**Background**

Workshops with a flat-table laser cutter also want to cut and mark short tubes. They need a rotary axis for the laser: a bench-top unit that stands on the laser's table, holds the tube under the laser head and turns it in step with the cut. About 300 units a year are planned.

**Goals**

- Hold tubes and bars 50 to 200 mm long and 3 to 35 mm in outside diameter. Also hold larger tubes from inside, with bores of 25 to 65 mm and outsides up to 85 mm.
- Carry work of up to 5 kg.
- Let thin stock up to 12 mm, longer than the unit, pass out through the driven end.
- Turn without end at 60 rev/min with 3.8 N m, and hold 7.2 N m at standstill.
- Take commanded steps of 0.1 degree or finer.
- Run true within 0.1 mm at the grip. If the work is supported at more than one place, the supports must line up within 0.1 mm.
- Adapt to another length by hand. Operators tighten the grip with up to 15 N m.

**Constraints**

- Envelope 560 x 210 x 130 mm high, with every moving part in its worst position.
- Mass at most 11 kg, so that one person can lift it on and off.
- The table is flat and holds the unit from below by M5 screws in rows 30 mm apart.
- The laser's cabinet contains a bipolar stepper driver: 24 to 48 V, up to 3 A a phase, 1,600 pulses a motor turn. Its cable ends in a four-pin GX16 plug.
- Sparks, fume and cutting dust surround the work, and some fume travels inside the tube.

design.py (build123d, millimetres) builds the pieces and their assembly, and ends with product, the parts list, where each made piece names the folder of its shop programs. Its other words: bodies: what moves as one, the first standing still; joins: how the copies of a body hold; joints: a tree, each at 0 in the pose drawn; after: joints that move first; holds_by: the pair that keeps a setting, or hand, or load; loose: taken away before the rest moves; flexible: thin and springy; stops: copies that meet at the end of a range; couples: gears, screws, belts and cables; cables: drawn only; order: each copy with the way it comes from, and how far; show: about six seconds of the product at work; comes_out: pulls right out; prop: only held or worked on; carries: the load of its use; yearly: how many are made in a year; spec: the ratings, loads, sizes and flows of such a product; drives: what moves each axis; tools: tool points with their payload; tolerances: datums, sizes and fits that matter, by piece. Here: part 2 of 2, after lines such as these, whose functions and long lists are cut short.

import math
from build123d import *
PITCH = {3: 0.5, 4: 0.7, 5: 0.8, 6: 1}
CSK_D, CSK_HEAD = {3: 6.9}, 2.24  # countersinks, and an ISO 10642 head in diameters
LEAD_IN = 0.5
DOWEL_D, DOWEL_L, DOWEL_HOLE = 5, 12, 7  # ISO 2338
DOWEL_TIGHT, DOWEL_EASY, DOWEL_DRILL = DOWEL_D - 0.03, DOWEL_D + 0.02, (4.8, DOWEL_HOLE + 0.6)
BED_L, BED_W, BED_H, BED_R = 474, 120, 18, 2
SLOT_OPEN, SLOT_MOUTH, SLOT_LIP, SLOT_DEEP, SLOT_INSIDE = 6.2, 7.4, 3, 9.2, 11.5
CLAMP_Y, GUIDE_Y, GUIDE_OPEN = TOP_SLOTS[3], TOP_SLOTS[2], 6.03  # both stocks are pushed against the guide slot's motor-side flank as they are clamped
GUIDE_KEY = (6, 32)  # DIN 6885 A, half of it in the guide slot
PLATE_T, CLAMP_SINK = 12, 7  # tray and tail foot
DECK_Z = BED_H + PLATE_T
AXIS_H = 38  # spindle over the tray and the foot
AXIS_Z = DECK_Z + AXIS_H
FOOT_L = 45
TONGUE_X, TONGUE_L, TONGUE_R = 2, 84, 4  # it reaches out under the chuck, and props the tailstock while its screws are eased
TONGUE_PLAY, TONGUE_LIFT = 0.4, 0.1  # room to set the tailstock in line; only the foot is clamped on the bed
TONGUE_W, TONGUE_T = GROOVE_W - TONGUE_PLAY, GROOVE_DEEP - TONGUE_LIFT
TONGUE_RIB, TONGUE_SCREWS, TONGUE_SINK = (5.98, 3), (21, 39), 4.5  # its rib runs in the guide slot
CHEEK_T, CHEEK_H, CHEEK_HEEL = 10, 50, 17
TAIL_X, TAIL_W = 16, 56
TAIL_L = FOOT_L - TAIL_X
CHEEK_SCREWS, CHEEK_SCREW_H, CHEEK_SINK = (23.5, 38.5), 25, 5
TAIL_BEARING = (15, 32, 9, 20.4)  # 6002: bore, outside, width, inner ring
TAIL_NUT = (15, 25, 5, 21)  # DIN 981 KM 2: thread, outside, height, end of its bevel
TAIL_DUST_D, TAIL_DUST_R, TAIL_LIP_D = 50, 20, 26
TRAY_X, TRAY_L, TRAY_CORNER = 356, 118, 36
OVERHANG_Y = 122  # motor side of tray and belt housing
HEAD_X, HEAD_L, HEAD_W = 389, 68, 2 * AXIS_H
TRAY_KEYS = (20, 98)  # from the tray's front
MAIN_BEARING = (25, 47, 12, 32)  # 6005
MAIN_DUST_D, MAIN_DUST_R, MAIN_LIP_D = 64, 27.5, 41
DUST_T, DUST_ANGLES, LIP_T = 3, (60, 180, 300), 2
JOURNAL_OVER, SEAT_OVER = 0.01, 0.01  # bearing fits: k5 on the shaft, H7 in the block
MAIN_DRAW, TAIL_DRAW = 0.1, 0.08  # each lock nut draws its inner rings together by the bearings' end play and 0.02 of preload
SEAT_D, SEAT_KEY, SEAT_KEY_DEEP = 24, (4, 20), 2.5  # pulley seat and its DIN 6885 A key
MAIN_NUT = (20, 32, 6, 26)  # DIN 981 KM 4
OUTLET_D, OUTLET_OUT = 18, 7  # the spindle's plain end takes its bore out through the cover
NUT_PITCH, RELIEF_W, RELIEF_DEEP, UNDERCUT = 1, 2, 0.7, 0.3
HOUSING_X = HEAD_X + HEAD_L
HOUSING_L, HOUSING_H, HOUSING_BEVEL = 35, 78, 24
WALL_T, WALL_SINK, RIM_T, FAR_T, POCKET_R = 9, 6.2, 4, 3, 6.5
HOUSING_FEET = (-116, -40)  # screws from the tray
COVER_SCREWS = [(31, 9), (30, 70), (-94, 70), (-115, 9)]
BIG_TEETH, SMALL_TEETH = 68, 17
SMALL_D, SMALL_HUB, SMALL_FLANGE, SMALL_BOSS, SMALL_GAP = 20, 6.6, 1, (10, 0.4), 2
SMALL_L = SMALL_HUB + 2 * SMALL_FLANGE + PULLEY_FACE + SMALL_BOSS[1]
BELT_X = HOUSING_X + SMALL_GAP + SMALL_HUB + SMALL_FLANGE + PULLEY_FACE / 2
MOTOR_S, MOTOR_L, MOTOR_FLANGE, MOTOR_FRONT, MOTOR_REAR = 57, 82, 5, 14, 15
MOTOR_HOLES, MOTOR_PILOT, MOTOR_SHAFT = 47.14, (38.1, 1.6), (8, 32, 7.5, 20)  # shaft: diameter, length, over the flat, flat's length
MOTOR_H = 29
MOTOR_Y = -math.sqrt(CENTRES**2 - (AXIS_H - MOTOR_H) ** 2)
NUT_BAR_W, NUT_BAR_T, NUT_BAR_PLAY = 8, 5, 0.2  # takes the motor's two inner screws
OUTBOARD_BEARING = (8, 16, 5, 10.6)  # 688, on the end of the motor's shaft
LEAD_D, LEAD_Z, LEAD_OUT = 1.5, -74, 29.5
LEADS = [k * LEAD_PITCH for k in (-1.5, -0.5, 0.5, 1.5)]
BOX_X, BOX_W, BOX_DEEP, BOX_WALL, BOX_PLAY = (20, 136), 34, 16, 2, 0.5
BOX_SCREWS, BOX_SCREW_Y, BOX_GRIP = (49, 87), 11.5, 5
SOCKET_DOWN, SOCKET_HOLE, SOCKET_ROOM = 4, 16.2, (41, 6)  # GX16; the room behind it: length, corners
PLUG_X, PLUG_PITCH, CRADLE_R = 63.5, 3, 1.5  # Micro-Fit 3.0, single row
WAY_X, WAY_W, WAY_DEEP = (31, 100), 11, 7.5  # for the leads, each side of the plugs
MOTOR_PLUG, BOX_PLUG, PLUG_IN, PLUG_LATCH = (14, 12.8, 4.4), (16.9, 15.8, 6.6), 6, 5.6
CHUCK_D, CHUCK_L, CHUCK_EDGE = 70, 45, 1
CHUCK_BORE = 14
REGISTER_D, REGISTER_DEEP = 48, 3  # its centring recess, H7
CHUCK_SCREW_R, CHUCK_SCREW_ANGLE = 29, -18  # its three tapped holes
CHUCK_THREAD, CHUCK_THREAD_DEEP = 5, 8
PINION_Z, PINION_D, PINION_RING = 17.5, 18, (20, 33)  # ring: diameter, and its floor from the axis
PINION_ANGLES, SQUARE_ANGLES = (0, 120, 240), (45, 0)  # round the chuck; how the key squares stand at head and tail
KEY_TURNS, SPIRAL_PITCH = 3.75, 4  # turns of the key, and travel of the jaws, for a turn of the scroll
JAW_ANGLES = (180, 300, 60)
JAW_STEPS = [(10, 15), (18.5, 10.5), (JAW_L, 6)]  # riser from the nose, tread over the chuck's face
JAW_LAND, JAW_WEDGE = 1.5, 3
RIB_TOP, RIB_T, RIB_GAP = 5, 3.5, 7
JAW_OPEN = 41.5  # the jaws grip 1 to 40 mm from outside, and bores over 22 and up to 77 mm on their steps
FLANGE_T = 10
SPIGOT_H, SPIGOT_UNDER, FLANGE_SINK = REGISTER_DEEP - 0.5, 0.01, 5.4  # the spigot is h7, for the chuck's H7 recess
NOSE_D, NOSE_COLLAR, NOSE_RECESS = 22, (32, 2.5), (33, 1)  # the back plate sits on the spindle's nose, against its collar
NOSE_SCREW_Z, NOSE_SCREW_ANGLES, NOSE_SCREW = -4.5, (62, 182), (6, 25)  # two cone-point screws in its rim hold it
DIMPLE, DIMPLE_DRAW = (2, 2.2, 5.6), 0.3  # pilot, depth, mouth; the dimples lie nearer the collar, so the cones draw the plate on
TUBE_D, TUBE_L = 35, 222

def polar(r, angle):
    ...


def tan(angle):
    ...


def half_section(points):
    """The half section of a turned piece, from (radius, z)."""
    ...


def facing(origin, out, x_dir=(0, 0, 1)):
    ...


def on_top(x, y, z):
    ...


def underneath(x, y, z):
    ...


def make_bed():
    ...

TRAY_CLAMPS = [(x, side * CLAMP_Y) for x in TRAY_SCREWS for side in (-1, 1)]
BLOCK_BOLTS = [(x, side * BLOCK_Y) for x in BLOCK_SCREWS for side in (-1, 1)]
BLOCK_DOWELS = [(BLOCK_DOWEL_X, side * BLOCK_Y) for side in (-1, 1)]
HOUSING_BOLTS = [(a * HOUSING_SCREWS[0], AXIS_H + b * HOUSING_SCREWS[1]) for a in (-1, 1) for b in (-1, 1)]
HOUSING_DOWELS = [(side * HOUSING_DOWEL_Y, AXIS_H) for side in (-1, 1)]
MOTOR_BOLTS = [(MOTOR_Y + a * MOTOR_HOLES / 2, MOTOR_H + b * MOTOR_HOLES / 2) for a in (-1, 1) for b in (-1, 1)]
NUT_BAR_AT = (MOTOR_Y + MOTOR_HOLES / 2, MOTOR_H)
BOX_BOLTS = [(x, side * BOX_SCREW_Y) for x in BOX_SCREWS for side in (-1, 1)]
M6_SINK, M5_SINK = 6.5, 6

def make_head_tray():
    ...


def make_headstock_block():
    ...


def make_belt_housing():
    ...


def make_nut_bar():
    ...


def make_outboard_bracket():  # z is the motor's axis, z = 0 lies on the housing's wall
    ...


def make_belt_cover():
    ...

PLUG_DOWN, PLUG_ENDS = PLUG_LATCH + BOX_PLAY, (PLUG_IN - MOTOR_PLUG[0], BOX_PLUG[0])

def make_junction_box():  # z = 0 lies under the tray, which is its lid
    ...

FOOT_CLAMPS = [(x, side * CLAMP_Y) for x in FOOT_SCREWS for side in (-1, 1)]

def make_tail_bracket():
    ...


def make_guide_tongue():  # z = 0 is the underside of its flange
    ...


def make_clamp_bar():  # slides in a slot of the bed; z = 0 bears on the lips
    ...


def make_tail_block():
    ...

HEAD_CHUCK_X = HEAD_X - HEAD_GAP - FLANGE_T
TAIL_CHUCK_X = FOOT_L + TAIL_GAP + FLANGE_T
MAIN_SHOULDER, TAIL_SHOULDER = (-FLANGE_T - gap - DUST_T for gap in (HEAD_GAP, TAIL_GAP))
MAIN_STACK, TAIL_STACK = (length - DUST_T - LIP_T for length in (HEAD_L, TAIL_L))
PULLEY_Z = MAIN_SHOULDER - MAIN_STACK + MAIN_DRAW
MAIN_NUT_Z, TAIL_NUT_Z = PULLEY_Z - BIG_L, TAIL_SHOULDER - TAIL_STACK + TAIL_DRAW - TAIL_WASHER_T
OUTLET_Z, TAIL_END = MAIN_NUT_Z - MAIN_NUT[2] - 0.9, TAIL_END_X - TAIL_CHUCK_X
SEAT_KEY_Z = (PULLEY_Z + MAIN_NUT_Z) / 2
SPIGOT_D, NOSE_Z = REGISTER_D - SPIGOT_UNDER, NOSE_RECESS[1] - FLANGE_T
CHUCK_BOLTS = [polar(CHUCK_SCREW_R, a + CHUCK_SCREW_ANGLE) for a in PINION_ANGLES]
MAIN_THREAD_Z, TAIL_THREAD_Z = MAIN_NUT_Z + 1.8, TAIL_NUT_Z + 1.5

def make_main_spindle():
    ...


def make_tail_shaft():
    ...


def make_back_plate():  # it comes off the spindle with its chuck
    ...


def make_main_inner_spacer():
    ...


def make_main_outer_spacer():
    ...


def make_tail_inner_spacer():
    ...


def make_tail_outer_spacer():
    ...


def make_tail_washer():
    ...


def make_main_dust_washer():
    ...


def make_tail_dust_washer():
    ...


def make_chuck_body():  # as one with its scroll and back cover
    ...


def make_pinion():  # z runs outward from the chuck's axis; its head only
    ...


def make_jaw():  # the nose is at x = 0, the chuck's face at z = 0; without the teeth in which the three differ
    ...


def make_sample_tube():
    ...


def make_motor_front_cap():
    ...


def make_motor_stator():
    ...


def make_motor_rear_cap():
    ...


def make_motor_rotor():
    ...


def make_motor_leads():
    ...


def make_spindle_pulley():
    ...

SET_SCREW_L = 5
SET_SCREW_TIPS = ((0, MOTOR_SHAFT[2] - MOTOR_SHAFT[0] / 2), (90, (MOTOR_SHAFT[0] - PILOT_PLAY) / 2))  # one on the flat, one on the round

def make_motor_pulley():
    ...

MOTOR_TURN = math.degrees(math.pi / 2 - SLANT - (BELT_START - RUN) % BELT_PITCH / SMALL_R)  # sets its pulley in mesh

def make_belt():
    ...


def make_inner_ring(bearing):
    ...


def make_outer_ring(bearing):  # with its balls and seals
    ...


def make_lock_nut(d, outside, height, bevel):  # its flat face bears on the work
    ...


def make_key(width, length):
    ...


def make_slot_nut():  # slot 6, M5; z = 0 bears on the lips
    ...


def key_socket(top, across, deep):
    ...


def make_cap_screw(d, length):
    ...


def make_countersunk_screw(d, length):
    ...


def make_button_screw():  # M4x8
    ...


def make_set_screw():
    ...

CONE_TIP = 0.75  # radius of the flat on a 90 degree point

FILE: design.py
def make_nose_screw():
    r, length = NOSE_SCREW[0] / 2, NOSE_SCREW[1]
    with BuildPart() as screw:
        revolve(half_section([(0, -length), (CONE_TIP, -length), (r, r - CONE_TIP - length), (r, 0), (0, 0)]), Axis.Z)
        key_socket(0, 3, 3.5)
    return screw.part


def make_v_ring():  # z = 0 is the face that its lip presses on
    r = OUTLET_D / 2
    with BuildPart() as seal:
        revolve(half_section([(r - 0.2, 4.5), (r - 0.2, 1.6), (r + 2.6, -0.2), (r + 3, 0.3), (r + 1.2, 1.6), (r + 3, 1.6), (r + 2.4, 4.5)]), Axis.Z)
    return seal.part


def make_dowel():
    with BuildPart() as dowel:
        Cylinder(DOWEL_D / 2, DOWEL_L, align=(Align.CENTER, Align.CENTER, Align.MIN))
        chamfer(dowel.edges().filter_by(GeomType.CIRCLE), LEAD_IN)
    return dowel.part


SOCKET_PINS, SOCKET_CUP, SOCKET_FRONT = [polar(3.8, a) for a in (225, 135, 45, 315)], 12, 11.5  # GX16-4; z = 0 lies behind the panel


def make_socket_shell():
    with BuildPart() as shell:
        revolve(half_section([(6.6, -7.5), (8, -7.5), (8, -2.5), (9.5, -2.5), (9.5, 0), (8, 0), (8, SOCKET_FRONT - 0.4), (7.6, SOCKET_FRONT), (6.6, SOCKET_FRONT)]), Axis.Z)
        with Locations((0, 6.6, 0)):  # for the plug's key
            Box(2.2, 1.2, SOCKET_FRONT, align=(Align.CENTER, Align.CENTER, Align.MIN), mode=Mode.SUBTRACT)
    return shell.part


def make_socket_insert():
    with BuildPart() as insert:
        with BuildSketch(Plane.XY.offset(-7.5)):
            Circle(6.6)
            with Locations(*SOCKET_PINS):
                Circle(0.75, mode=Mode.SUBTRACT)
        extrude(amount=8.5)
    return insert.part


def make_socket_pins():
    with BuildPart() as pins:
        with BuildSketch(Plane.XY.offset(-SOCKET_CUP)):
            with Locations(*SOCKET_PINS):
                Circle(0.75)
        extrude(amount=21.5)
    return pins.part


def make_socket_nut():
    with BuildPart() as nut:
        with BuildSketch(Plane.XY.offset(BOX_WALL)):
            RegularPolygon(9, 6, major_radius=False)
            Circle(8, mode=Mode.SUBTRACT)
        extrude(amount=2)
    return nut.part


PLUG_PINS = [k * PLUG_PITCH for k in (-1.5, -0.5, 0.5, 1.5)]  # the plugs mate along x; x = 0 is the mouth of the box's plug


def keyed_section(play=0):
    with BuildSketch(Plane.YZ) as section:
        Rectangle(MOTOR_PLUG[1] + play, MOTOR_PLUG[2] + play)
        chamfer(section.vertices().group_by(Axis.Y)[0], 0.8)
    return section.sketch


def make_plug_contacts():  # each pin is drawn as one with its socket
    with BuildPart() as contacts:
        with BuildSketch(Plane.YZ.offset(PLUG_ENDS[0])):
            with Locations(*[(y, 0) for y in PLUG_PINS]):
                Circle(LEAD_D / 2)
        extrude(amount=PLUG_ENDS[1] - PLUG_ENDS[0])
    return contacts.part


def make_motor_plug():
    top, roof, arm = MOTOR_PLUG[2] / 2, BOX_PLUG[2] / 2 + 0.2, PLUG_LATCH - 1
    with BuildPart() as plug:
        extrude(Pos(PLUG_ENDS[0], 0, 0) * keyed_section(), amount=MOTOR_PLUG[0], dir=(1, 0, 0))
        with BuildSketch(Plane.XZ):  # latch
            Polygon((-4, top), (-2.5, top), (-2.5, arm), (3.1, arm), (3.1, roof), (5, arm), (5, PLUG_LATCH), (-7, PLUG_LATCH), (-7, arm), (-4, arm), align=None)
        extrude(amount=2, both=True)
        add(make_plug_contacts(), mode=Mode.SUBTRACT)
    return plug.part


def make_box_plug():
    top = BOX_PLUG[2] / 2
    with BuildPart() as plug:
        Box(*BOX_PLUG, align=(Align.MIN, Align.CENTER, Align.CENTER))
        extrude(keyed_section(0.1), amount=PLUG_IN, dir=(1, 0, 0), mode=Mode.SUBTRACT)
        with BuildSketch(Plane.XZ):  # the latch's catch
            Polygon((0.5, top), (3, top), (3, top + 1), align=None)
        extrude(amount=1, both=True)
        add(make_plug_contacts(), mode=Mode.SUBTRACT)
    return plug.part


# ---------------------------------------------------------------- places

FORWARD, BACKWARD, UP, DOWN = (-1, 0, 0), (1, 0, 0), (0, 0, 1), (0, 0, -1)
HEAD = facing((HEAD_CHUCK_X, 0, AXIS_Z), FORWARD)
TAIL = facing((TAIL_CHUCK_X, 0, AXIS_Z), BACKWARD)
CHUCKS = (HEAD, TAIL)
NOSES = (HEAD, TAIL * Rot(0, 0, 120))  # a chuck fits its back plate three ways
MOTOR_AT = (HOUSING_X, MOTOR_Y, DECK_Z + MOTOR_H)
MOTOR = facing(MOTOR_AT, BACKWARD, (0, 1, 0))
TO_MOTOR = (0, MOTOR_Y, MOTOR_H - AXIS_H)
ROTOR = facing(MOTOR_AT, BACKWARD, TO_MOTOR) * Rot(0, 0, MOTOR_TURN)
COVER_X = HOUSING_X + HOUSING_L
OUTBOARD = ROTOR * Pos(0, 0, SMALL_GAP + SMALL_L)
BOX = Pos(TRAY_X, MOTOR_Y, BED_H)
PLUG = BOX * Pos(PLUG_X, 0, -PLUG_DOWN)
SOCKET = BOX * facing((BOX_X[1] - BOX_WALL, 0, -SOCKET_DOWN), BACKWARD, (0, 1, 0))
NOSE_SCREW_R = (NOSE_D - DIMPLE[2]) / 2 + DIMPLE_DRAW + CONE_TIP + NOSE_SCREW[1]
FLIP = Rot(180, 0, 0)
CLAMPS = [(TRAY_X + x, y) for x, y in TRAY_CLAMPS] + FOOT_CLAMPS

if __name__ == "__main__":
    chuck_body, pinion, jaw = make_chuck_body(), make_pinion(), make_jaw()
    main_inner, main_outer = make_inner_ring(MAIN_BEARING), make_outer_ring(MAIN_BEARING)
    tail_inner, tail_outer = make_inner_ring(TAIL_BEARING), make_outer_ring(TAIL_BEARING)
    m4x10, m4x12, m5x12, m5x14, m5x16, m5x25, m6x16 = (make_cap_screw(*size) for size in ((4, 10), (4, 12), (5, 12), (5, 14), (5, 16), (5, 25), (6, 16)))
    washer_screw, button_screw, set_screw = make_countersunk_screw(3, 8), make_button_screw(), make_set_screw()
    back_plate, nose_screw = make_back_plate(), make_nose_screw()
    dowel, slot_nut, clamp_bar, guide_key = make_dowel(), make_slot_nut(), make_clamp_bar(), make_key(*GUIDE_KEY)
    main_rings = [HEAD * Pos(0, 0, z) for z in (MAIN_SHOULDER - MAIN_BEARING[2], MAIN_SHOULDER - MAIN_STACK)]
    tail_rings = [TAIL * Pos(0, 0, z) for z in (TAIL_SHOULDER - TAIL_BEARING[2], TAIL_SHOULDER - TAIL_STACK)]
    main_drawn, tail_drawn = ([front, rear * Pos(0, 0, draw)] for (front, rear), draw in ((main_rings, MAIN_DRAW), (tail_rings, TAIL_DRAW)))  # the rear bearing takes all of it
    jaws = [[chuck * Rot(0, 0, a) * Pos(TUBE_D / 2, 0, CHUCK_L) for chuck in CHUCKS] for a in JAW_ANGLES]
    sunk = {d: (mouth - CSK_HEAD * d) / 2 for d, mouth in CSK_D.items()}  # a head in its countersink
    assembly = Compound(children=[
        Pos(0, 0, 0) * make_bed(),  # Bed-1
        Pos(TRAY_X, 0, BED_H) * make_head_tray(),  # Head tray-1
        Pos(HEAD_X, 0, DECK_Z) * make_headstock_block(),  # Headstock block-1
        Pos(HOUSING_X, 0, DECK_Z) * make_belt_housing(),  # Belt housing-1
        Pos(COVER_X, 0, DECK_Z) * make_belt_cover(),  # Belt cover-1
        MOTOR * Pos(0, 0, WALL_T) * make_outboard_bracket(),  # Outboard bracket-1
        BOX * make_junction_box(),  # Junction box-1
        Pos(0, 0, BED_H) * make_tail_bracket(),  # Tail bracket-1
        Pos(TONGUE_X, GUIDE_Y, BED_H + TONGUE_LIFT) * make_guide_tongue(),  # Guide tongue-1
        Pos(TAIL_X, 0, DECK_Z) * make_tail_block(),  # Tail block-1
        HEAD * make_main_spindle(),  # Main spindle-1
        NOSES[1] * make_tail_shaft(),  # Tail shaft-1
        *[nose * back_plate for nose in NOSES],  # Back plate
        HEAD * Pos(0, 0, MAIN_SHOULDER) * make_main_dust_washer(),  # Main dust washer-1
        TAIL * Pos(0, 0, TAIL_SHOULDER) * make_tail_dust_washer(),  # Tail dust washer-1
        main_drawn[1] * Pos(0, 0, MAIN_BEARING[2]) * make_main_inner_spacer(),  # Main inner spacer-1
        main_rings[1] * Pos(0, 0, MAIN_BEARING[2]) * make_main_outer_spacer(),  # Main outer spacer-1
        tail_drawn[1] * Pos(0, 0, TAIL_BEARING[2]) * make_tail_inner_spacer(),  # Tail inner spacer-1
        tail_rings[1] * Pos(0, 0, TAIL_BEARING[2]) * make_tail_outer_spacer(),  # Tail outer spacer-1
        TAIL * Pos(0, 0, TAIL_NUT_Z) * make_tail_washer(),  # Tail washer-1
        *[chuck * chuck_body for chuck in CHUCKS],  # Chuck body
        *[chuck * Rot(0, 0, a) * facing((0, 0, PINION_Z), (1, 0, 0)) * Rot(0, 0, turn) * pinion for chuck, turn in zip(CHUCKS, SQUARE_ANGLES) for a in PINION_ANGLES],  # Pinion
        *[place * jaw for place in jaws[0]],  # First jaw
        *[place * jaw for place in jaws[1]],  # Second jaw
        *[place * jaw for place in jaws[2]],  # Third jaw
        Pos(TAIL_CHUCK_X + CHUCK_L, 0, AXIS_Z) * make_sample_tube(),  # Sample tube-1
        MOTOR * make_motor_front_cap(),  # Motor front cap-1
        MOTOR * make_motor_stator(),  # Motor stator-1
        MOTOR * make_motor_rear_cap(),  # Motor rear cap-1
        MOTOR * make_motor_leads(),  # Motor leads-1
        ROTOR * make_motor_rotor(),  # Motor rotor-1
        ROTOR * Pos(0, 0, SMALL_GAP) * make_motor_pulley(),  # Motor pulley-1
        *[ROTOR * Rot(0, 0, a) * facing((tip + SET_SCREW_L, 0, SMALL_GAP + SMALL_HUB / 2), (1, 0, 0)) * set_screw for a, tip in SET_SCREW_TIPS],  # Pulley set screw
        HEAD * Pos(0, 0, PULLEY_Z) * FLIP * make_spindle_pulley(),  # Spindle pulley-1
        HEAD * facing((SEAT_D / 2 - SEAT_KEY_DEEP, 0, SEAT_KEY_Z), (1, 0, 0)) * make_key(*SEAT_KEY),  # Pulley key-1
        facing((BELT_X, 0, AXIS_Z), BACKWARD, TO_MOTOR) * make_belt(),  # Belt-1
        HEAD * Pos(0, 0, MAIN_NUT_Z) * FLIP * make_lock_nut(*MAIN_NUT),  # Spindle nut-1
        TAIL * Pos(0, 0, TAIL_NUT_Z) * FLIP * make_lock_nut(*TAIL_NUT),  # Tail nut-1
        *[place * main_inner for place in main_drawn],  # Main bearing inner ring
        *[place * main_outer for place in main_rings],  # Main bearing outer ring
        *[place * tail_inner for place in tail_drawn],  # Tail bearing inner ring
        *[place * tail_outer for place in tail_rings],  # Tail bearing outer ring
        OUTBOARD * make_inner_ring(OUTBOARD_BEARING),  # Outboard bearing inner ring-1
        OUTBOARD * make_outer_ring(OUTBOARD_BEARING),  # Outboard bearing outer ring-1
        facing((COVER_X, 0, AXIS_Z), BACKWARD) * make_v_ring(),  # V-ring-1
        *[Pos(TRAY_X + x, GUIDE_Y, BED_H - GUIDE_KEY[0] / 2) * guide_key for x in TRAY_KEYS],  # Guide key
        *[Pos(HEAD_X + x, y, DECK_Z - DOWEL_L / 2) * dowel for x, y in BLOCK_DOWELS],  # Dowel
        *[facing((HOUSING_X - DOWEL_L / 2, y, DECK_Z + z), BACKWARD) * dowel for y, z in HOUSING_DOWELS],  # Dowel
        *[Pos(TRAY_X + x, y, BED_H - SLOT_LIP) * slot_nut for x, y in TRAY_CLAMPS],  # Slot nut
        *[Pos(FOOT_L / 2, side * CLAMP_Y, BED_H - SLOT_LIP) * clamp_bar for side in (-1, 1)],  # Clamp bar
        *[Pos(x, y, DECK_Z - CLAMP_SINK) * m5x12 for x, y in CLAMPS],  # Clamp screw
        *[underneath(HEAD_X + x, y, BED_H + M6_SINK) * m6x16 for x, y in BLOCK_BOLTS],  # Frame screw
        *[facing((HOUSING_X + WALL_T - WALL_SINK, y, DECK_Z + z), BACKWARD) * m6x16 for y, z in HOUSING_BOLTS],  # Frame screw
        *[underneath(HOUSING_X + WALL_T / 2, y, BED_H + M5_SINK) * m5x16 for y in HOUSING_FEET],  # Housing screw
        *[facing((HOUSING_X - MOTOR_FLANGE, y, DECK_Z + z), FORWARD) * m5x25 for y, z in MOTOR_BOLTS[:2]],  # Bracket screw
        *[facing((HOUSING_X - MOTOR_FLANGE, y, DECK_Z + z), FORWARD) * m5x14 for y, z in MOTOR_BOLTS[2:]],  # Motor screw
        facing((HOUSING_X + WALL_T - NUT_BAR_T, NUT_BAR_AT[0], DECK_Z + NUT_BAR_AT[1]), BACKWARD) * make_nut_bar(),  # Nut bar-1
        *[BOX * underneath(x, y, -BOX_GRIP) * m4x12 for x, y in BOX_BOLTS],  # Box screw
        *[on_top(x, GUIDE_Y, DECK_Z - TONGUE_SINK) * m4x10 for x in TONGUE_SCREWS],  # Tongue screw
        *[facing((COVER_X, y, DECK_Z + z), BACKWARD) * button_screw for y, z in COVER_SCREWS],  # Cover screw
        *[facing((x, side * (TAIL_W / 2 + CHEEK_T - CHEEK_SINK), DECK_Z + CHEEK_SCREW_H), (0, side, 0)) * m4x12 for side in (-1, 1) for x in CHEEK_SCREWS],  # Cheek screw
        *[chuck * underneath(x, y, FLANGE_SINK - FLANGE_T) * m5x12 for chuck in CHUCKS for x, y in CHUCK_BOLTS],  # Chuck screw
        *[nose * Rot(0, 0, a) * facing((NOSE_SCREW_R, 0, NOSE_SCREW_Z), (1, 0, 0)) * nose_screw for nose in NOSES for a in NOSE_SCREW_ANGLES],  # Nose screw
        *[chuck * Pos(*polar(r, a), z + DUST_T - sunk[3]) * washer_screw for chuck, r, z in ((HEAD, MAIN_DUST_R, MAIN_SHOULDER), (TAIL, TAIL_DUST_R, TAIL_SHOULDER)) for a in DUST_ANGLES],  # Dust washer screw
        PLUG * make_motor_plug(),  # Motor plug-1
        PLUG * make_box_plug(),  # Box plug-1
        PLUG * make_plug_contacts(),  # Plug contacts-1
        SOCKET * make_socket_shell(),  # Socket shell-1
        SOCKET * make_socket_insert(),  # Socket insert-1
        SOCKET * make_socket_pins(),  # Socket pins-1
        SOCKET * make_socket_nut(),  # Socket nut-1
    ])


# ---------------------------------------------------------------- the product


def copies(name, first, last=None):
    return [f"{name}-{k}" for k in range(first, (last or first) + 1)]


def made(name, material, finish, **more):
    return {name: {"folder": name.lower().replace(" ", "_"), "material": material, "finish": finish, **more}}


def thread(male, d, pitch, start, end):
    return {"male": male, "d": d, "pitch": pitch, "from": list(start), "to": list(end)}


def point(place, x, y, z):
    return list((place * Pos(x, y, z)).position)


def way(place, x, y, z):
    return list((place * Pos(x, y, z)).position - place.position)


def put(names, side=None, travel=30):
    return {"put": names, "from": list(side), "travel": travel} if side else {"put": names}


JAWS = ("First jaw", "Second jaw", "Third jaw")
JAW_RATIO = SPIRAL_PITCH / (360 * KEY_TURNS)  # a key turned clockwise closes the jaws
JAW_RANGE = [JAW_LAND / 2 / tan(60) - TUBE_D / 2, (JAW_OPEN - TUBE_D) / 2]
KEY_RANGE = [travel / JAW_RATIO for travel in JAW_RANGE]
SLIDE_RANGE = [-20, HEAD_CHUCK_X - TAIL_CHUCK_X - 2 * (CHUCK_L + JAW_STEPS[0][1])]
STOCKS = (("head", 1, HEAD, "spindle"), ("tail", 2, TAIL, "tail spindle"))


def chuck_frame(n):
    return [f"Chuck body-{n}", f"Back plate-{n}", *copies("Nose screw", 2 * n - 1, 2 * n), *copies("Chuck screw", 3 * n - 2, 3 * n)]


def chuck_bodies(end, n, *_):
    return {**{f"{end} pinion {k + 1}": [f"Pinion-{3 * n - 2 + k}"] for k in range(3)}, **{f"{end} jaw {k + 1}": [f"{name}-{n}"] for k, name in enumerate(JAWS)}}


def chuck_joints(end, n, place, on):
    at = point(place, 0, 0, PINION_Z)
    pinions = [{"name": f"{end} pinion {k + 1}", "type": "hinge", "on": on, "moves": f"{end} pinion {k + 1}", "at": at, "axis": way(place, *polar(1, a), 0)} for k, a in enumerate(PINION_ANGLES)]
    pinions[0].update(name=f"{end} key", range=KEY_RANGE)  # the key fits any of the three, and turned on past this range it winds the jaws out
    return [*pinions,
            *[{"name": f"{end} jaw {k + 1}", "type": "slide", "on": on, "moves": f"{end} jaw {k + 1}", "at": point(place, *polar(TUBE_D / 2, a), CHUCK_L - RIB_TOP),
               "axis": way(place, *polar(1, a), 0), "range": JAW_RANGE, "comes_out": True, "holds_by": [f"{JAWS[k]}-{n}", f"Chuck body-{n}"]} for k, a in enumerate(JAW_ANGLES)]]


def key_turned(end, angle):
    """The scroll inside the chuck ties the key to the other two pinions and to all three jaws, and locks itself."""
    return {f"{end} key": angle, **{f"{end} pinion {k}": angle for k in (2, 3)}, **{f"{end} jaw {k}": angle * JAW_RATIO for k in (1, 2, 3)}}


def chuck_steps(end, n, place, _):
    """A chuck is clocked true on its back plate as the screws are tightened; the two then stay together."""
    back, three = way(place, 0, 0, -1), (3 * n - 2, 3 * n)
    return {"group": f"{end} chuck", "steps": [
        put([f"Chuck body-{n}", *copies("Pinion", *three), *[f"{name}-{n}" for name in JAWS]]),
        put([f"Back plate-{n}"], back),
        put(copies("Chuck screw", *three), back)]}


def cartridge_steps(size, shaft, back, travel):
    """The bearings are pressed on to the bare shaft by their inner rings; the whole then slides into its block."""
    rings = lambda k: [f"{size} bearing inner ring-{k}", f"{size} bearing outer ring-{k}"]
    return {"group": f"{size.lower()} cartridge", "steps": [
        put([shaft]), *[put(names, back, travel) for names in ([f"{size} dust washer-1"], rings(1), [f"{size} inner spacer-1"], [f"{size} outer spacer-1"], rings(2))]]}


def nose_steps(end, n, front):
    return [put([f"@{end} chuck"], front),
            *[put([copy], way(NOSES[n - 1], *polar(1, a), 0)) for copy, a in zip(copies("Nose screw", 2 * n - 1, 2 * n), NOSE_SCREW_ANGLES)]]


def lead(colour, *way_points):
    return {"d": LEAD_D, "finish": f"{colour} plastic", "through": [["frame", at, heading] for at, heading in way_points]}


def motor_lead(k, colour):
    """From the motor's rear cap down through the tray's window to the motor's plug."""
    (x, y, z), contact, bend = point(MOTOR, LEADS[k], -LEAD_OUT, LEAD_Z), point(PLUG, PLUG_ENDS[0], PLUG_PINS[k], 0), 7
    return lead(colour, ([x, y, z], DOWN), ([x + bend, y, BED_H + 2], (1, 0, -1)), ([contact[0] - bend, *contact[1:]], BACKWARD), (contact, BACKWARD))


def socket_lead(k, colour):
    """From the box's plug to a solder cup of the socket; these are made up at the bench."""
    contact = point(PLUG, PLUG_ENDS[1], PLUG_PINS[k], 0)
    return lead(colour, (contact, BACKWARD), ([TRAY_X + WAY_X[1], *contact[1:]], BACKWARD), (point(SOCKET, *SOCKET_PINS[k], -SOCKET_CUP), BACKWARD))


def held(datums, *features):
    return {"general": "ISO 2768-mK", "datums": datums, "features": list(features)}


def plane_at(at, band):
    return {"at": at, "place": band}


def bore_at(at, d, zone):
    return {"at": at, "d": d, "size": "H7", "position": zone}


DECK_BAND, FOOT_BAND, GUIDE_BAND, SEAT_ZONE, DOWEL_ZONE = 0.015, 0.02, 0.015, 0.03, 0.02  # plus or minus on faces; diameters on the places of bores
SPIGOT_BAND = [SPIGOT_UNDER - 0.025, SPIGOT_UNDER]  # h7, from the spigot as drawn
GREY, CHUCK_GREY, ALLOY = "#868e8a anodised aluminium", "#8f9894 steel", "aluminium 6061-T6"
FREE_CUTTING = "free-cutting steel 11SMnPb30"
SCROLL_CHUCK = f"three-jaw chuck {CHUCK_D}, recess {REGISTER_D}, bore {CHUCK_BORE}, 3 x M{CHUCK_THREAD} on {2 * CHUCK_SCREW_R}, self-centring, true to 0.05 mm, with jaws and key"
STEPPER = "NEMA stepper motor 23, 57 x 82, shaft 8 x 32 with a flat, 2.2 N m, 3 A, at least 1 N m at 240 rev/min on 24 V"
GX16 = "GX aviation connector, 16 mm panel socket, 4 pins, 125 V, 5 A"
MICRO_FIT = "wire-to-wire plug pair Micro-Fit 3.0, single row, 4 crimped contacts, keyed and latched, 5 A"
MOTOR_PARTS = ["Motor front cap-1", "Motor stator-1", "Motor rear cap-1", "Motor leads-1", "Motor rotor-1"]
OPEN_KEY = 0.6 * KEY_RANGE[1]

product = {
    "name": "Twin-chuck rotary axis",
    "yearly": 300,
    "pieces": {
        **made("Bed", "aluminium 6063-T6", "aluminium"),
        **made("Head tray", ALLOY, GREY),
        **made("Headstock block", ALLOY, GREY),
        **made("Belt housing", ALLOY, GREY),
        **made("Belt cover", "aluminium 5052-H32", GREY),
        **made("Outboard bracket", ALLOY, "aluminium"),
        **made("Junction box", ALLOY, GREY),
        **made("Tail bracket", ALLOY, GREY),
        **made("Guide tongue", "steel C45", "blackened steel"),
        **made("Tail block", ALLOY, GREY),
        **made("Main spindle", "steel C45", "bright steel", threads=[thread(True, MAIN_NUT[0], NUT_PITCH, (0, 0, OUTLET_Z), (0, 0, MAIN_THREAD_Z - RELIEF_W))]),
        **made("Tail shaft", "steel C45", "bright steel", threads=[thread(True, TAIL_NUT[0], NUT_PITCH, (0, 0, TAIL_END), (0, 0, TAIL_THREAD_Z - RELIEF_W))]),
        **made("Back plate", "steel C45", "bright steel"),
        **made("Main dust washer", FREE_CUTTING, "blackened steel"),
        **made("Tail dust washer", FREE_CUTTING, "blackened steel"),
        **made("Main inner spacer", "mild steel S235", "steel"),
        **made("Main outer spacer", "mild steel S235", "steel"),
        **made("Tail inner spacer", "mild steel S235", "steel"),
        **made("Tail outer spacer", "mild steel S235", "steel"),
        **made("Tail washer", FREE_CUTTING, "blackened steel"),
        **made("Clamp bar", "steel C45", "blackened steel"),
        **made("Nut bar", "steel C45", "blackened steel"),
        "Sample tube": {"bought": "the customer's work: slotted tube 35 x 2 x 222", "material": "aluminium", "finish": "aluminium", "grams": 107, "prop": True},  # neither made nor sold with the axis
        "Chuck body": {"bought": SCROLL_CHUCK, "material": "cast iron", "finish": CHUCK_GREY, "grams": 930,
                       "threads": [thread(False, CHUCK_THREAD, PITCH[CHUCK_THREAD], (x, y, 0), (x, y, CHUCK_THREAD_DEEP)) for x, y in CHUCK_BOLTS]},
        "Pinion": {"bought": SCROLL_CHUCK, "material": "hardened steel", "finish": CHUCK_GREY, "grams": 15},
        **{name: {"bought": SCROLL_CHUCK, "material": "hardened steel", "finish": CHUCK_GREY, "grams": 45} for name in JAWS},
        "Motor front cap": {"bought": STEPPER, "material": "die-cast aluminium", "finish": "aluminium", "grams": 95},
        "Motor stator": {"bought": STEPPER, "material": "laminated steel", "finish": "black paint", "grams": 560},
        "Motor rear cap": {"bought": STEPPER, "material": "die-cast aluminium", "finish": "aluminium", "grams": 95},
        "Motor rotor": {"bought": STEPPER, "material": "steel", "finish": "ground steel", "grams": 400},
        "Motor leads": {"bought": STEPPER, "material": "copper wire in pvc", "finish": "red plastic", "grams": 0.2},  # the stubs of the four leads, which go on under "cables"

        "Motor pulley": {"bought": "timing pulley GT3 3MGT, 17 teeth, 15 mm belt, bore 8", "material": "aluminium 6061", "finish": "aluminium", "grams": 10,
                         "threads": [thread(False, 4, PITCH[4], (*polar(MOTOR_SHAFT[0] / 2, a), SMALL_HUB / 2), (*polar(SMALL_D / 2, a), SMALL_HUB / 2)) for a, _ in SET_SCREW_TIPS]},
        "Spindle pulley": {"bought": "timing pulley GT3 3MGT, 68 teeth, 15 mm belt, finish-bored 24 with keyway", "material": "aluminium 6061", "finish": "aluminium", "grams": 125},
        "Belt": {"bought": "timing belt GT3 3MGT, glass cord, 15 wide, endless, 294 long, 98 teeth", "material": "rubber", "finish": "black rubber", "grams": 10, "flexible": True},
        "Pulley set screw": {"bought": "ISO4026 M4x5"},
        "Pulley key": {"bought": "parallel key DIN6885 A 4 x 4 x 20, steel C45", "material": "steel C45", "finish": "bright steel", "grams": 2.4},
        "Guide key": {"bought": "parallel key DIN6885 A 6 x 6 x 32, steel C45", "material": "steel C45", "finish": "bright steel", "grams": 8.7},
        "Spindle nut": {"bought": "bearing lock nut DIN981 KM4, M20x1, 32 x 6", "material": "steel", "finish": "bright steel", "grams": 19,
                        "threads": [thread(False, MAIN_NUT[0], NUT_PITCH, (0, 0, 0), (0, 0, MAIN_NUT[2]))]},
        "Tail nut": {"bought": "bearing lock nut DIN981 KM2, M15x1, 25 x 5", "material": "steel", "finish": "bright steel", "grams": 10,
                     "threads": [thread(False, TAIL_NUT[0], NUT_PITCH, (0, 0, 0), (0, 0, TAIL_NUT[2]))]},
        "Main bearing inner ring": {"bought": "BEARING 6005"},
        "Main bearing outer ring": {"bought": "BEARING 6005"},
        "Tail bearing inner ring": {"bought": "BEARING 6002"},
        "Tail bearing outer ring": {"bought": "BEARING 6002"},
        "Outboard bearing inner ring": {"bought": "BEARING 688"},
        "Outboard bearing outer ring": {"bought": "BEARING 688"},
        "V-ring": {"bought": "V-ring VA-18, NBR", "material": "rubber NBR", "finish": "black rubber", "grams": 0.7},
        "Dowel": {"bought": "ISO2338 5x12"},
        "Slot nut": {"bought": "T-slot nut for profile, slot 6, M5, drop-in with ball, steel", "material": "mild steel", "finish": "zinc steel", "grams": 6.4,
                     "threads": [thread(False, 5, PITCH[5], (0, 0, 0.9), (0, 0, -5))]},
        "Clamp screw": {"bought": "ISO4762 M5x12", "finish": "blackened steel"},
        "Frame screw": {"bought": "ISO4762 M6x16", "finish": "blackened steel"},
        "Housing screw": {"bought": "ISO4762 M5x16", "finish": "blackened steel"},
        "Motor screw": {"bought": "ISO4762 M5x14", "finish": "zinc steel"},
        "Bracket screw": {"bought": "ISO4762 M5x25", "finish": "zinc steel"},
        "Box screw": {"bought": "ISO4762 M4x12", "finish": "blackened steel"},
        "Tongue screw": {"bought": "ISO4762 M4x10", "finish": "blackened steel"},
        "Cover screw": {"bought": "ISO7380 M4x8"},
        "Cheek screw": {"bought": "ISO4762 M4x12", "finish": "zinc steel"},
        "Chuck screw": {"bought": "ISO4762 M5x12", "finish": "blackened steel"},
        "Nose screw": {"bought": "cone-point set screw ISO 4027 M6 x 25, 45H", "material": "alloy steel", "finish": "blackened steel", "grams": 4.4,
                       "threads": [thread(True, NOSE_SCREW[0], PITCH[NOSE_SCREW[0]], (0, 0, 0), (0, 0, NOSE_SCREW[0] / 2 - CONE_TIP - NOSE_SCREW[1]))]},
        "Dust washer screw": {"bought": "ISO10642 M3x8"},
        "Motor plug": {"bought": MICRO_FIT, "material": "nylon", "finish": "black plastic", "grams": 0.8},
        "Box plug": {"bought": MICRO_FIT, "material": "nylon", "finish": "black plastic", "grams": 1.2},
        "Plug contacts": {"bought": MICRO_FIT, "material": "phosphor bronze, tinned", "finish": "brass", "grams": 0.8},
        "Socket shell": {"bought": GX16, "material": "zinc alloy, nickel plated", "finish": "nickel", "grams": 9.6, "threads": [thread(True, 16, 1, (0, 0, 0), (0, 0, SOCKET_FRONT))]},
        "Socket insert": {"bought": GX16, "material": "phenolic", "finish": "black plastic", "grams": 1.2},
        "Socket pins": {"bought": GX16, "material": "brass, silver plated", "finish": "brass", "grams": 1},
        "Socket nut": {"bought": GX16, "material": "brass, nickel plated", "finish": "nickel", "grams": 1.4, "threads": [thread(False, 16, 1, (0, 0, BOX_WALL), (0, 0, BOX_WALL + 2))]},
    },
    "bodies": {
        "frame": ["Bed-1"],
        "spindle": ["Main spindle-1", "Main inner spacer-1", *copies("Main bearing inner ring", 1, 2), "Pulley key-1", "Spindle pulley-1", "Spindle nut-1", "V-ring-1", *chuck_frame(1)],
        "work": ["Sample tube-1"],
        "rotor": ["Motor rotor-1", "Motor pulley-1", *copies("Pulley set screw", 1, 2), "Outboard bearing inner ring-1"],
        "tailstock": ["Tail bracket-1", "Tail block-1", "Tail outer spacer-1", "Tail dust washer-1", "Guide tongue-1", *copies("Tongue screw", 1, 2), *copies("Tail bearing outer ring", 1, 2),
                      *copies("Cheek screw", 1, 4), *copies("Dust washer screw", 4, 6), *copies("Clamp bar", 1, 2), *copies("Clamp screw", 5, 8)],
        "tail spindle": ["Tail shaft-1", "Tail inner spacer-1", *copies("Tail bearing inner ring", 1, 2), "Tail washer-1", "Tail nut-1", *chuck_frame(2)],
        **chuck_bodies(*STOCKS[0]),
        **chuck_bodies(*STOCKS[1]),
    },
    # The lock nuts, the pulley's set screws and the chuck screws are set with medium-strength threadlocker.
    "joins": [
        *[[ring_, shaft, "press"] for size, shaft in (("Main", "Main spindle-1"), ("Tail", "Tail shaft-1")) for ring_ in copies(f"{size} bearing inner ring", 1, 2)],
        *[[pin, "Headstock block-1", "press"] for pin in copies("Dowel", 1, 4)],
        ["Outboard bearing inner ring-1", "Motor rotor-1", "glue"],  # retaining compound
        ["Guide tongue-1", "Tail bracket-1", "glue"],  # retaining compound with activator, beside its two screws
        ["V-ring-1", "Main spindle-1", "press"],  # stretched on
        ["Socket insert-1", "Socket shell-1", "press"],  # as sold
        *[[key, "Head tray-1", "press"] for key in copies("Guide key", 1, 2)],
    ],
    "joints": [
        {"name": "A axis", "type": "hinge", "on": "frame", "moves": "spindle", "at": [HEAD_X + HEAD_L / 2, 0, AXIS_Z], "axis": BACKWARD},
        {"name": "motor", "type": "hinge", "on": "frame", "moves": "rotor", "at": MOTOR_AT, "axis": BACKWARD},
        {"name": "tail slide", "type": "slide", "on": "frame", "moves": "tailstock", "at": [FOOT_L / 2, GUIDE_Y, BED_H], "axis": BACKWARD, "range": SLIDE_RANGE,
         "comes_out": True, "holds_by": ["Clamp bar-1", "Bed-1"]},  # both bars clamp, and their four screws are eased to slide it
        {"name": "tail spindle", "type": "hinge", "on": "tailstock", "moves": "tail spindle", "at": [TAIL_X + TAIL_L / 2, 0, AXIS_Z], "axis": BACKWARD},  # the gripped work turns it
        {"name": "work", "type": "slide", "on": "spindle", "moves": "work", "at": point(HEAD, 0, 0, CHUCK_L + 10), "axis": UP, "range": [0, 100], "loose": True,
         "after": {"head key": KEY_RANGE[1], "tail key": KEY_RANGE[1], **{f"{end} jaw {k}": JAW_RANGE[1] for end, *_ in STOCKS for k in (1, 2, 3)}}},
        *chuck_joints(*STOCKS[0]),
        *chuck_joints(*STOCKS[1]),
    ],
    "stops": [
        {"joint": "tail slide", "at": SLIDE_RANGE[1], "between": ["First jaw-2", "First jaw-1"]},
    ],
    "couples": [
        {"follows": "motor", "drive": "A axis", "ratio": BIG_TEETH / SMALL_TEETH, "between": ["Motor pulley-1", "Spindle pulley-1"], "belt": "Belt-1"},
    ],
    # rated: the motor's running torque, half of its 2.2 N m; peak: holding; both less the belt's losses.
    # The belt may work at 299 N: running pulls it with 136 N and a stall with 271 N, of which the outboard bearing takes two thirds.
    "drives": [{"joint": "A axis", "by": ["Motor stator-1", "Motor rotor-1"], "rated": 4.18, "peak": 8.36, "speed": 360, "brake": False}],
    "tools": [{"on": "Chuck body-1", "at": point(HEAD, 0, 0, CHUCK_L + JAW_STEPS[0][1]), "payload_kg": 5}],  # 5 kg between both chucks; one alone takes 1.5 kg
    # Supply: one rail, 24 to 48 V DC, chopped to 3 A a phase by the bipolar driver in the laser's cabinet; the laser's emergency stop cuts it.
    # Motor: coil A on pins 1 and 2 (black, green), coil B on pins 3 and 4 (red, blue) of the 5 A socket, by four leads of 0.5 mm2 through a keyed 5 A plug pair.
    "cables": [run(k, colour) for run in (motor_lead, socket_lead) for k, colour in enumerate(("black", "green", "red", "blue"))],
    "order": [
        put(["Bed-1"]),
        chuck_steps(*STOCKS[0]),
        chuck_steps(*STOCKS[1]),
        cartridge_steps("Main", "Main spindle-1", BACKWARD, 120),
        cartridge_steps("Tail", "Tail shaft-1", FORWARD, 50),
        {"group": "motor", "steps": [
            put(MOTOR_PARTS),
            put(["Motor pulley-1"], BACKWARD, 40),
            *[put([f"Pulley set screw-{k + 1}"], way(ROTOR, *polar(1, a), 0), 10) for k, (a, _) in enumerate(SET_SCREW_TIPS)],
            put(["Outboard bearing inner ring-1", "Outboard bearing outer ring-1"], BACKWARD)]},
        {"group": "box", "steps": [
            put(["Junction box-1"]),
            {"put": ["Socket shell-1", "Socket insert-1", "Socket pins-1"], "path": [[-13, 0, 0], [0, 0, 30]]},
            put(["Socket nut-1"], BACKWARD),
            put(["Motor plug-1", "Box plug-1", "Plug contacts-1"], UP)]},  # the motor's plug is mated and laid in as the box is offered up
        {"group": "headstock", "steps": [
            put(["Headstock block-1"]),
            put(copies("Dowel", 1, 2), DOWN),
            put(copies("Dowel", 3, 4), BACKWARD),
            put(["@main cartridge"], FORWARD, 120),
            put(copies("Dust washer screw", 1, 3), FORWARD),
            *nose_steps("head", 1, FORWARD),
            put(["Pulley key-1"], UP, 50),
            put(["Belt housing-1"], BACKWARD, 50),
            put(copies("Frame screw", 5, 8), BACKWARD, 50),
            put(["Spindle pulley-1"], BACKWARD, 50),
            put(["Spindle nut-1"], BACKWARD),
            put(["@motor"], FORWARD, 150),
            put(["Nut bar-1"], BACKWARD, 40),
            put(copies("Motor screw", 1, 2), FORWARD, 130),
            put(["Belt-1"], BACKWARD, 40),
            put(["Outboard bracket-1"], BACKWARD, 40),
            put(copies("Bracket screw", 1, 2), FORWARD, 130),
            put(["Head tray-1"], DOWN),
            put(copies("Frame screw", 1, 4), DOWN),
            put(copies("Housing screw", 1, 2), DOWN),
            put(copies("Guide key", 1, 2), DOWN),
            put(["@box"], DOWN),
            put(copies("Box screw", 1, 4), DOWN),
            put(["Belt cover-1"], BACKWARD),
            put(copies("Cover screw", 1, 4), BACKWARD),
            put(["V-ring-1"], BACKWARD)]},
        put(copies("Slot nut", 1, 4), BACKWARD, 130),
        put(["@headstock"], UP),
        put(copies("Clamp screw", 1, 4), UP, 100),
        put(["Sample tube-1"], FORWARD),  # in use it goes into open jaws, which the key then closes
        {"group": "tail foot", "steps": [put(["Tail bracket-1"]), put(["Guide tongue-1"], DOWN), put(copies("Tongue screw", 1, 2), UP, 80)]},
        {"group": "tailstock", "steps": [
            put(["Tail block-1"]),
            put(["@tail cartridge"], BACKWARD, 60),
            put(copies("Dust washer screw", 4, 6), BACKWARD),
            put(["Tail washer-1"], FORWARD),
            put(["Tail nut-1"], FORWARD),
            *nose_steps("tail", 2, BACKWARD),
            put(["@tail foot"], DOWN, 70),
            put(copies("Cheek screw", 1, 2), (0, -1, 0)),
            put(copies("Cheek screw", 3, 4), (0, 1, 0)),
            put(copies("Clamp screw", 5, 8), UP, 80),
            put(copies("Clamp bar", 1, 2), DOWN)]},
        put(["@tailstock"], FORWARD, 130),
    ],
    "show": [
        {"move": key_turned("tail", OPEN_KEY), "seconds": 0.6},
        {"move": {"tail slide": SLIDE_RANGE[0]}, "seconds": 0.6},
        {"move": {"tail slide": 0}, "seconds": 0.6},
        {"move": key_turned("tail", 0), "seconds": 0.6},
        {"move": {"A axis": 45, "tail spindle": 45}, "seconds": 0.6},
        {"move": {"A axis": -90, "tail spindle": -90}, "seconds": 1},
        {"move": {"A axis": 360, "tail spindle": 360}, "seconds": 2, "steady": True},
    ],
    "tolerances": {
        "Head tray": held([[TRAY_L / 2, 0, 0]], plane_at([TRAY_L / 2, 0, PLATE_T], DECK_BAND)),
        "Tail bracket": held([[FOOT_L / 2, 0, 0]], plane_at([FOOT_L / 2, 0, PLATE_T], DECK_BAND)),
        "Headstock block": held([[HEAD_L / 2, 0, 0], [HEAD_L, 0, LIP_T]], bore_at([HEAD_L / 2, 0, AXIS_H], MAIN_BEARING[1] + SEAT_OVER, SEAT_ZONE),
                                *[bore_at([HEAD_L - DOWEL_HOLE / 2, y, z], DOWEL_TIGHT, DOWEL_ZONE) for y, z in HOUSING_DOWELS]),
        "Tail block": held([[TAIL_L / 2, 0, 0], [TAIL_L / 2, -TAIL_W / 2, AXIS_H]], bore_at([TAIL_L / 2, 0, AXIS_H], TAIL_BEARING[1] + SEAT_OVER, SEAT_ZONE)),
        "Belt housing": held([[0, 0, LIP_T], *[[DOWEL_HOLE / 2, y, z] for y, z in HOUSING_DOWELS]], plane_at([WALL_T / 2, 0, 0], FOOT_BAND)),
        "Guide tongue": held([[TONGUE_L / 2, 0, TONGUE_T], [TONGUE_L / 2, -TONGUE_RIB[0] / 2, -TONGUE_RIB[1] / 2]], plane_at([TONGUE_L / 2, TONGUE_RIB[0] / 2, -TONGUE_RIB[1] / 2], GUIDE_BAND)),
        "Back plate": held([[-CHUCK_SCREW_R, 0, 0], [NOSE_D / 2, 0, NOSE_SCREW_Z]], {"at": [SPIGOT_D / 2, 0, SPIGOT_H / 2], "size": SPIGOT_BAND}),
    },
    "carries": [{"on": ["Sample tube-1"], "newtons": 50}],
    "spec": {
        "size": [point(SOCKET, 0, 0, SOCKET_FRONT)[0], OVERHANG_Y + BED_W / 2, DECK_Z + HOUSING_H],
        "grams": 9500,
        "volts": 48,
        "loads": [{"joint": "A axis", "newton_metres": 7.2}, *[{"joint": f"{end} key", "newton_metres": 15} for end, *_ in STOCKS]],
    },
}
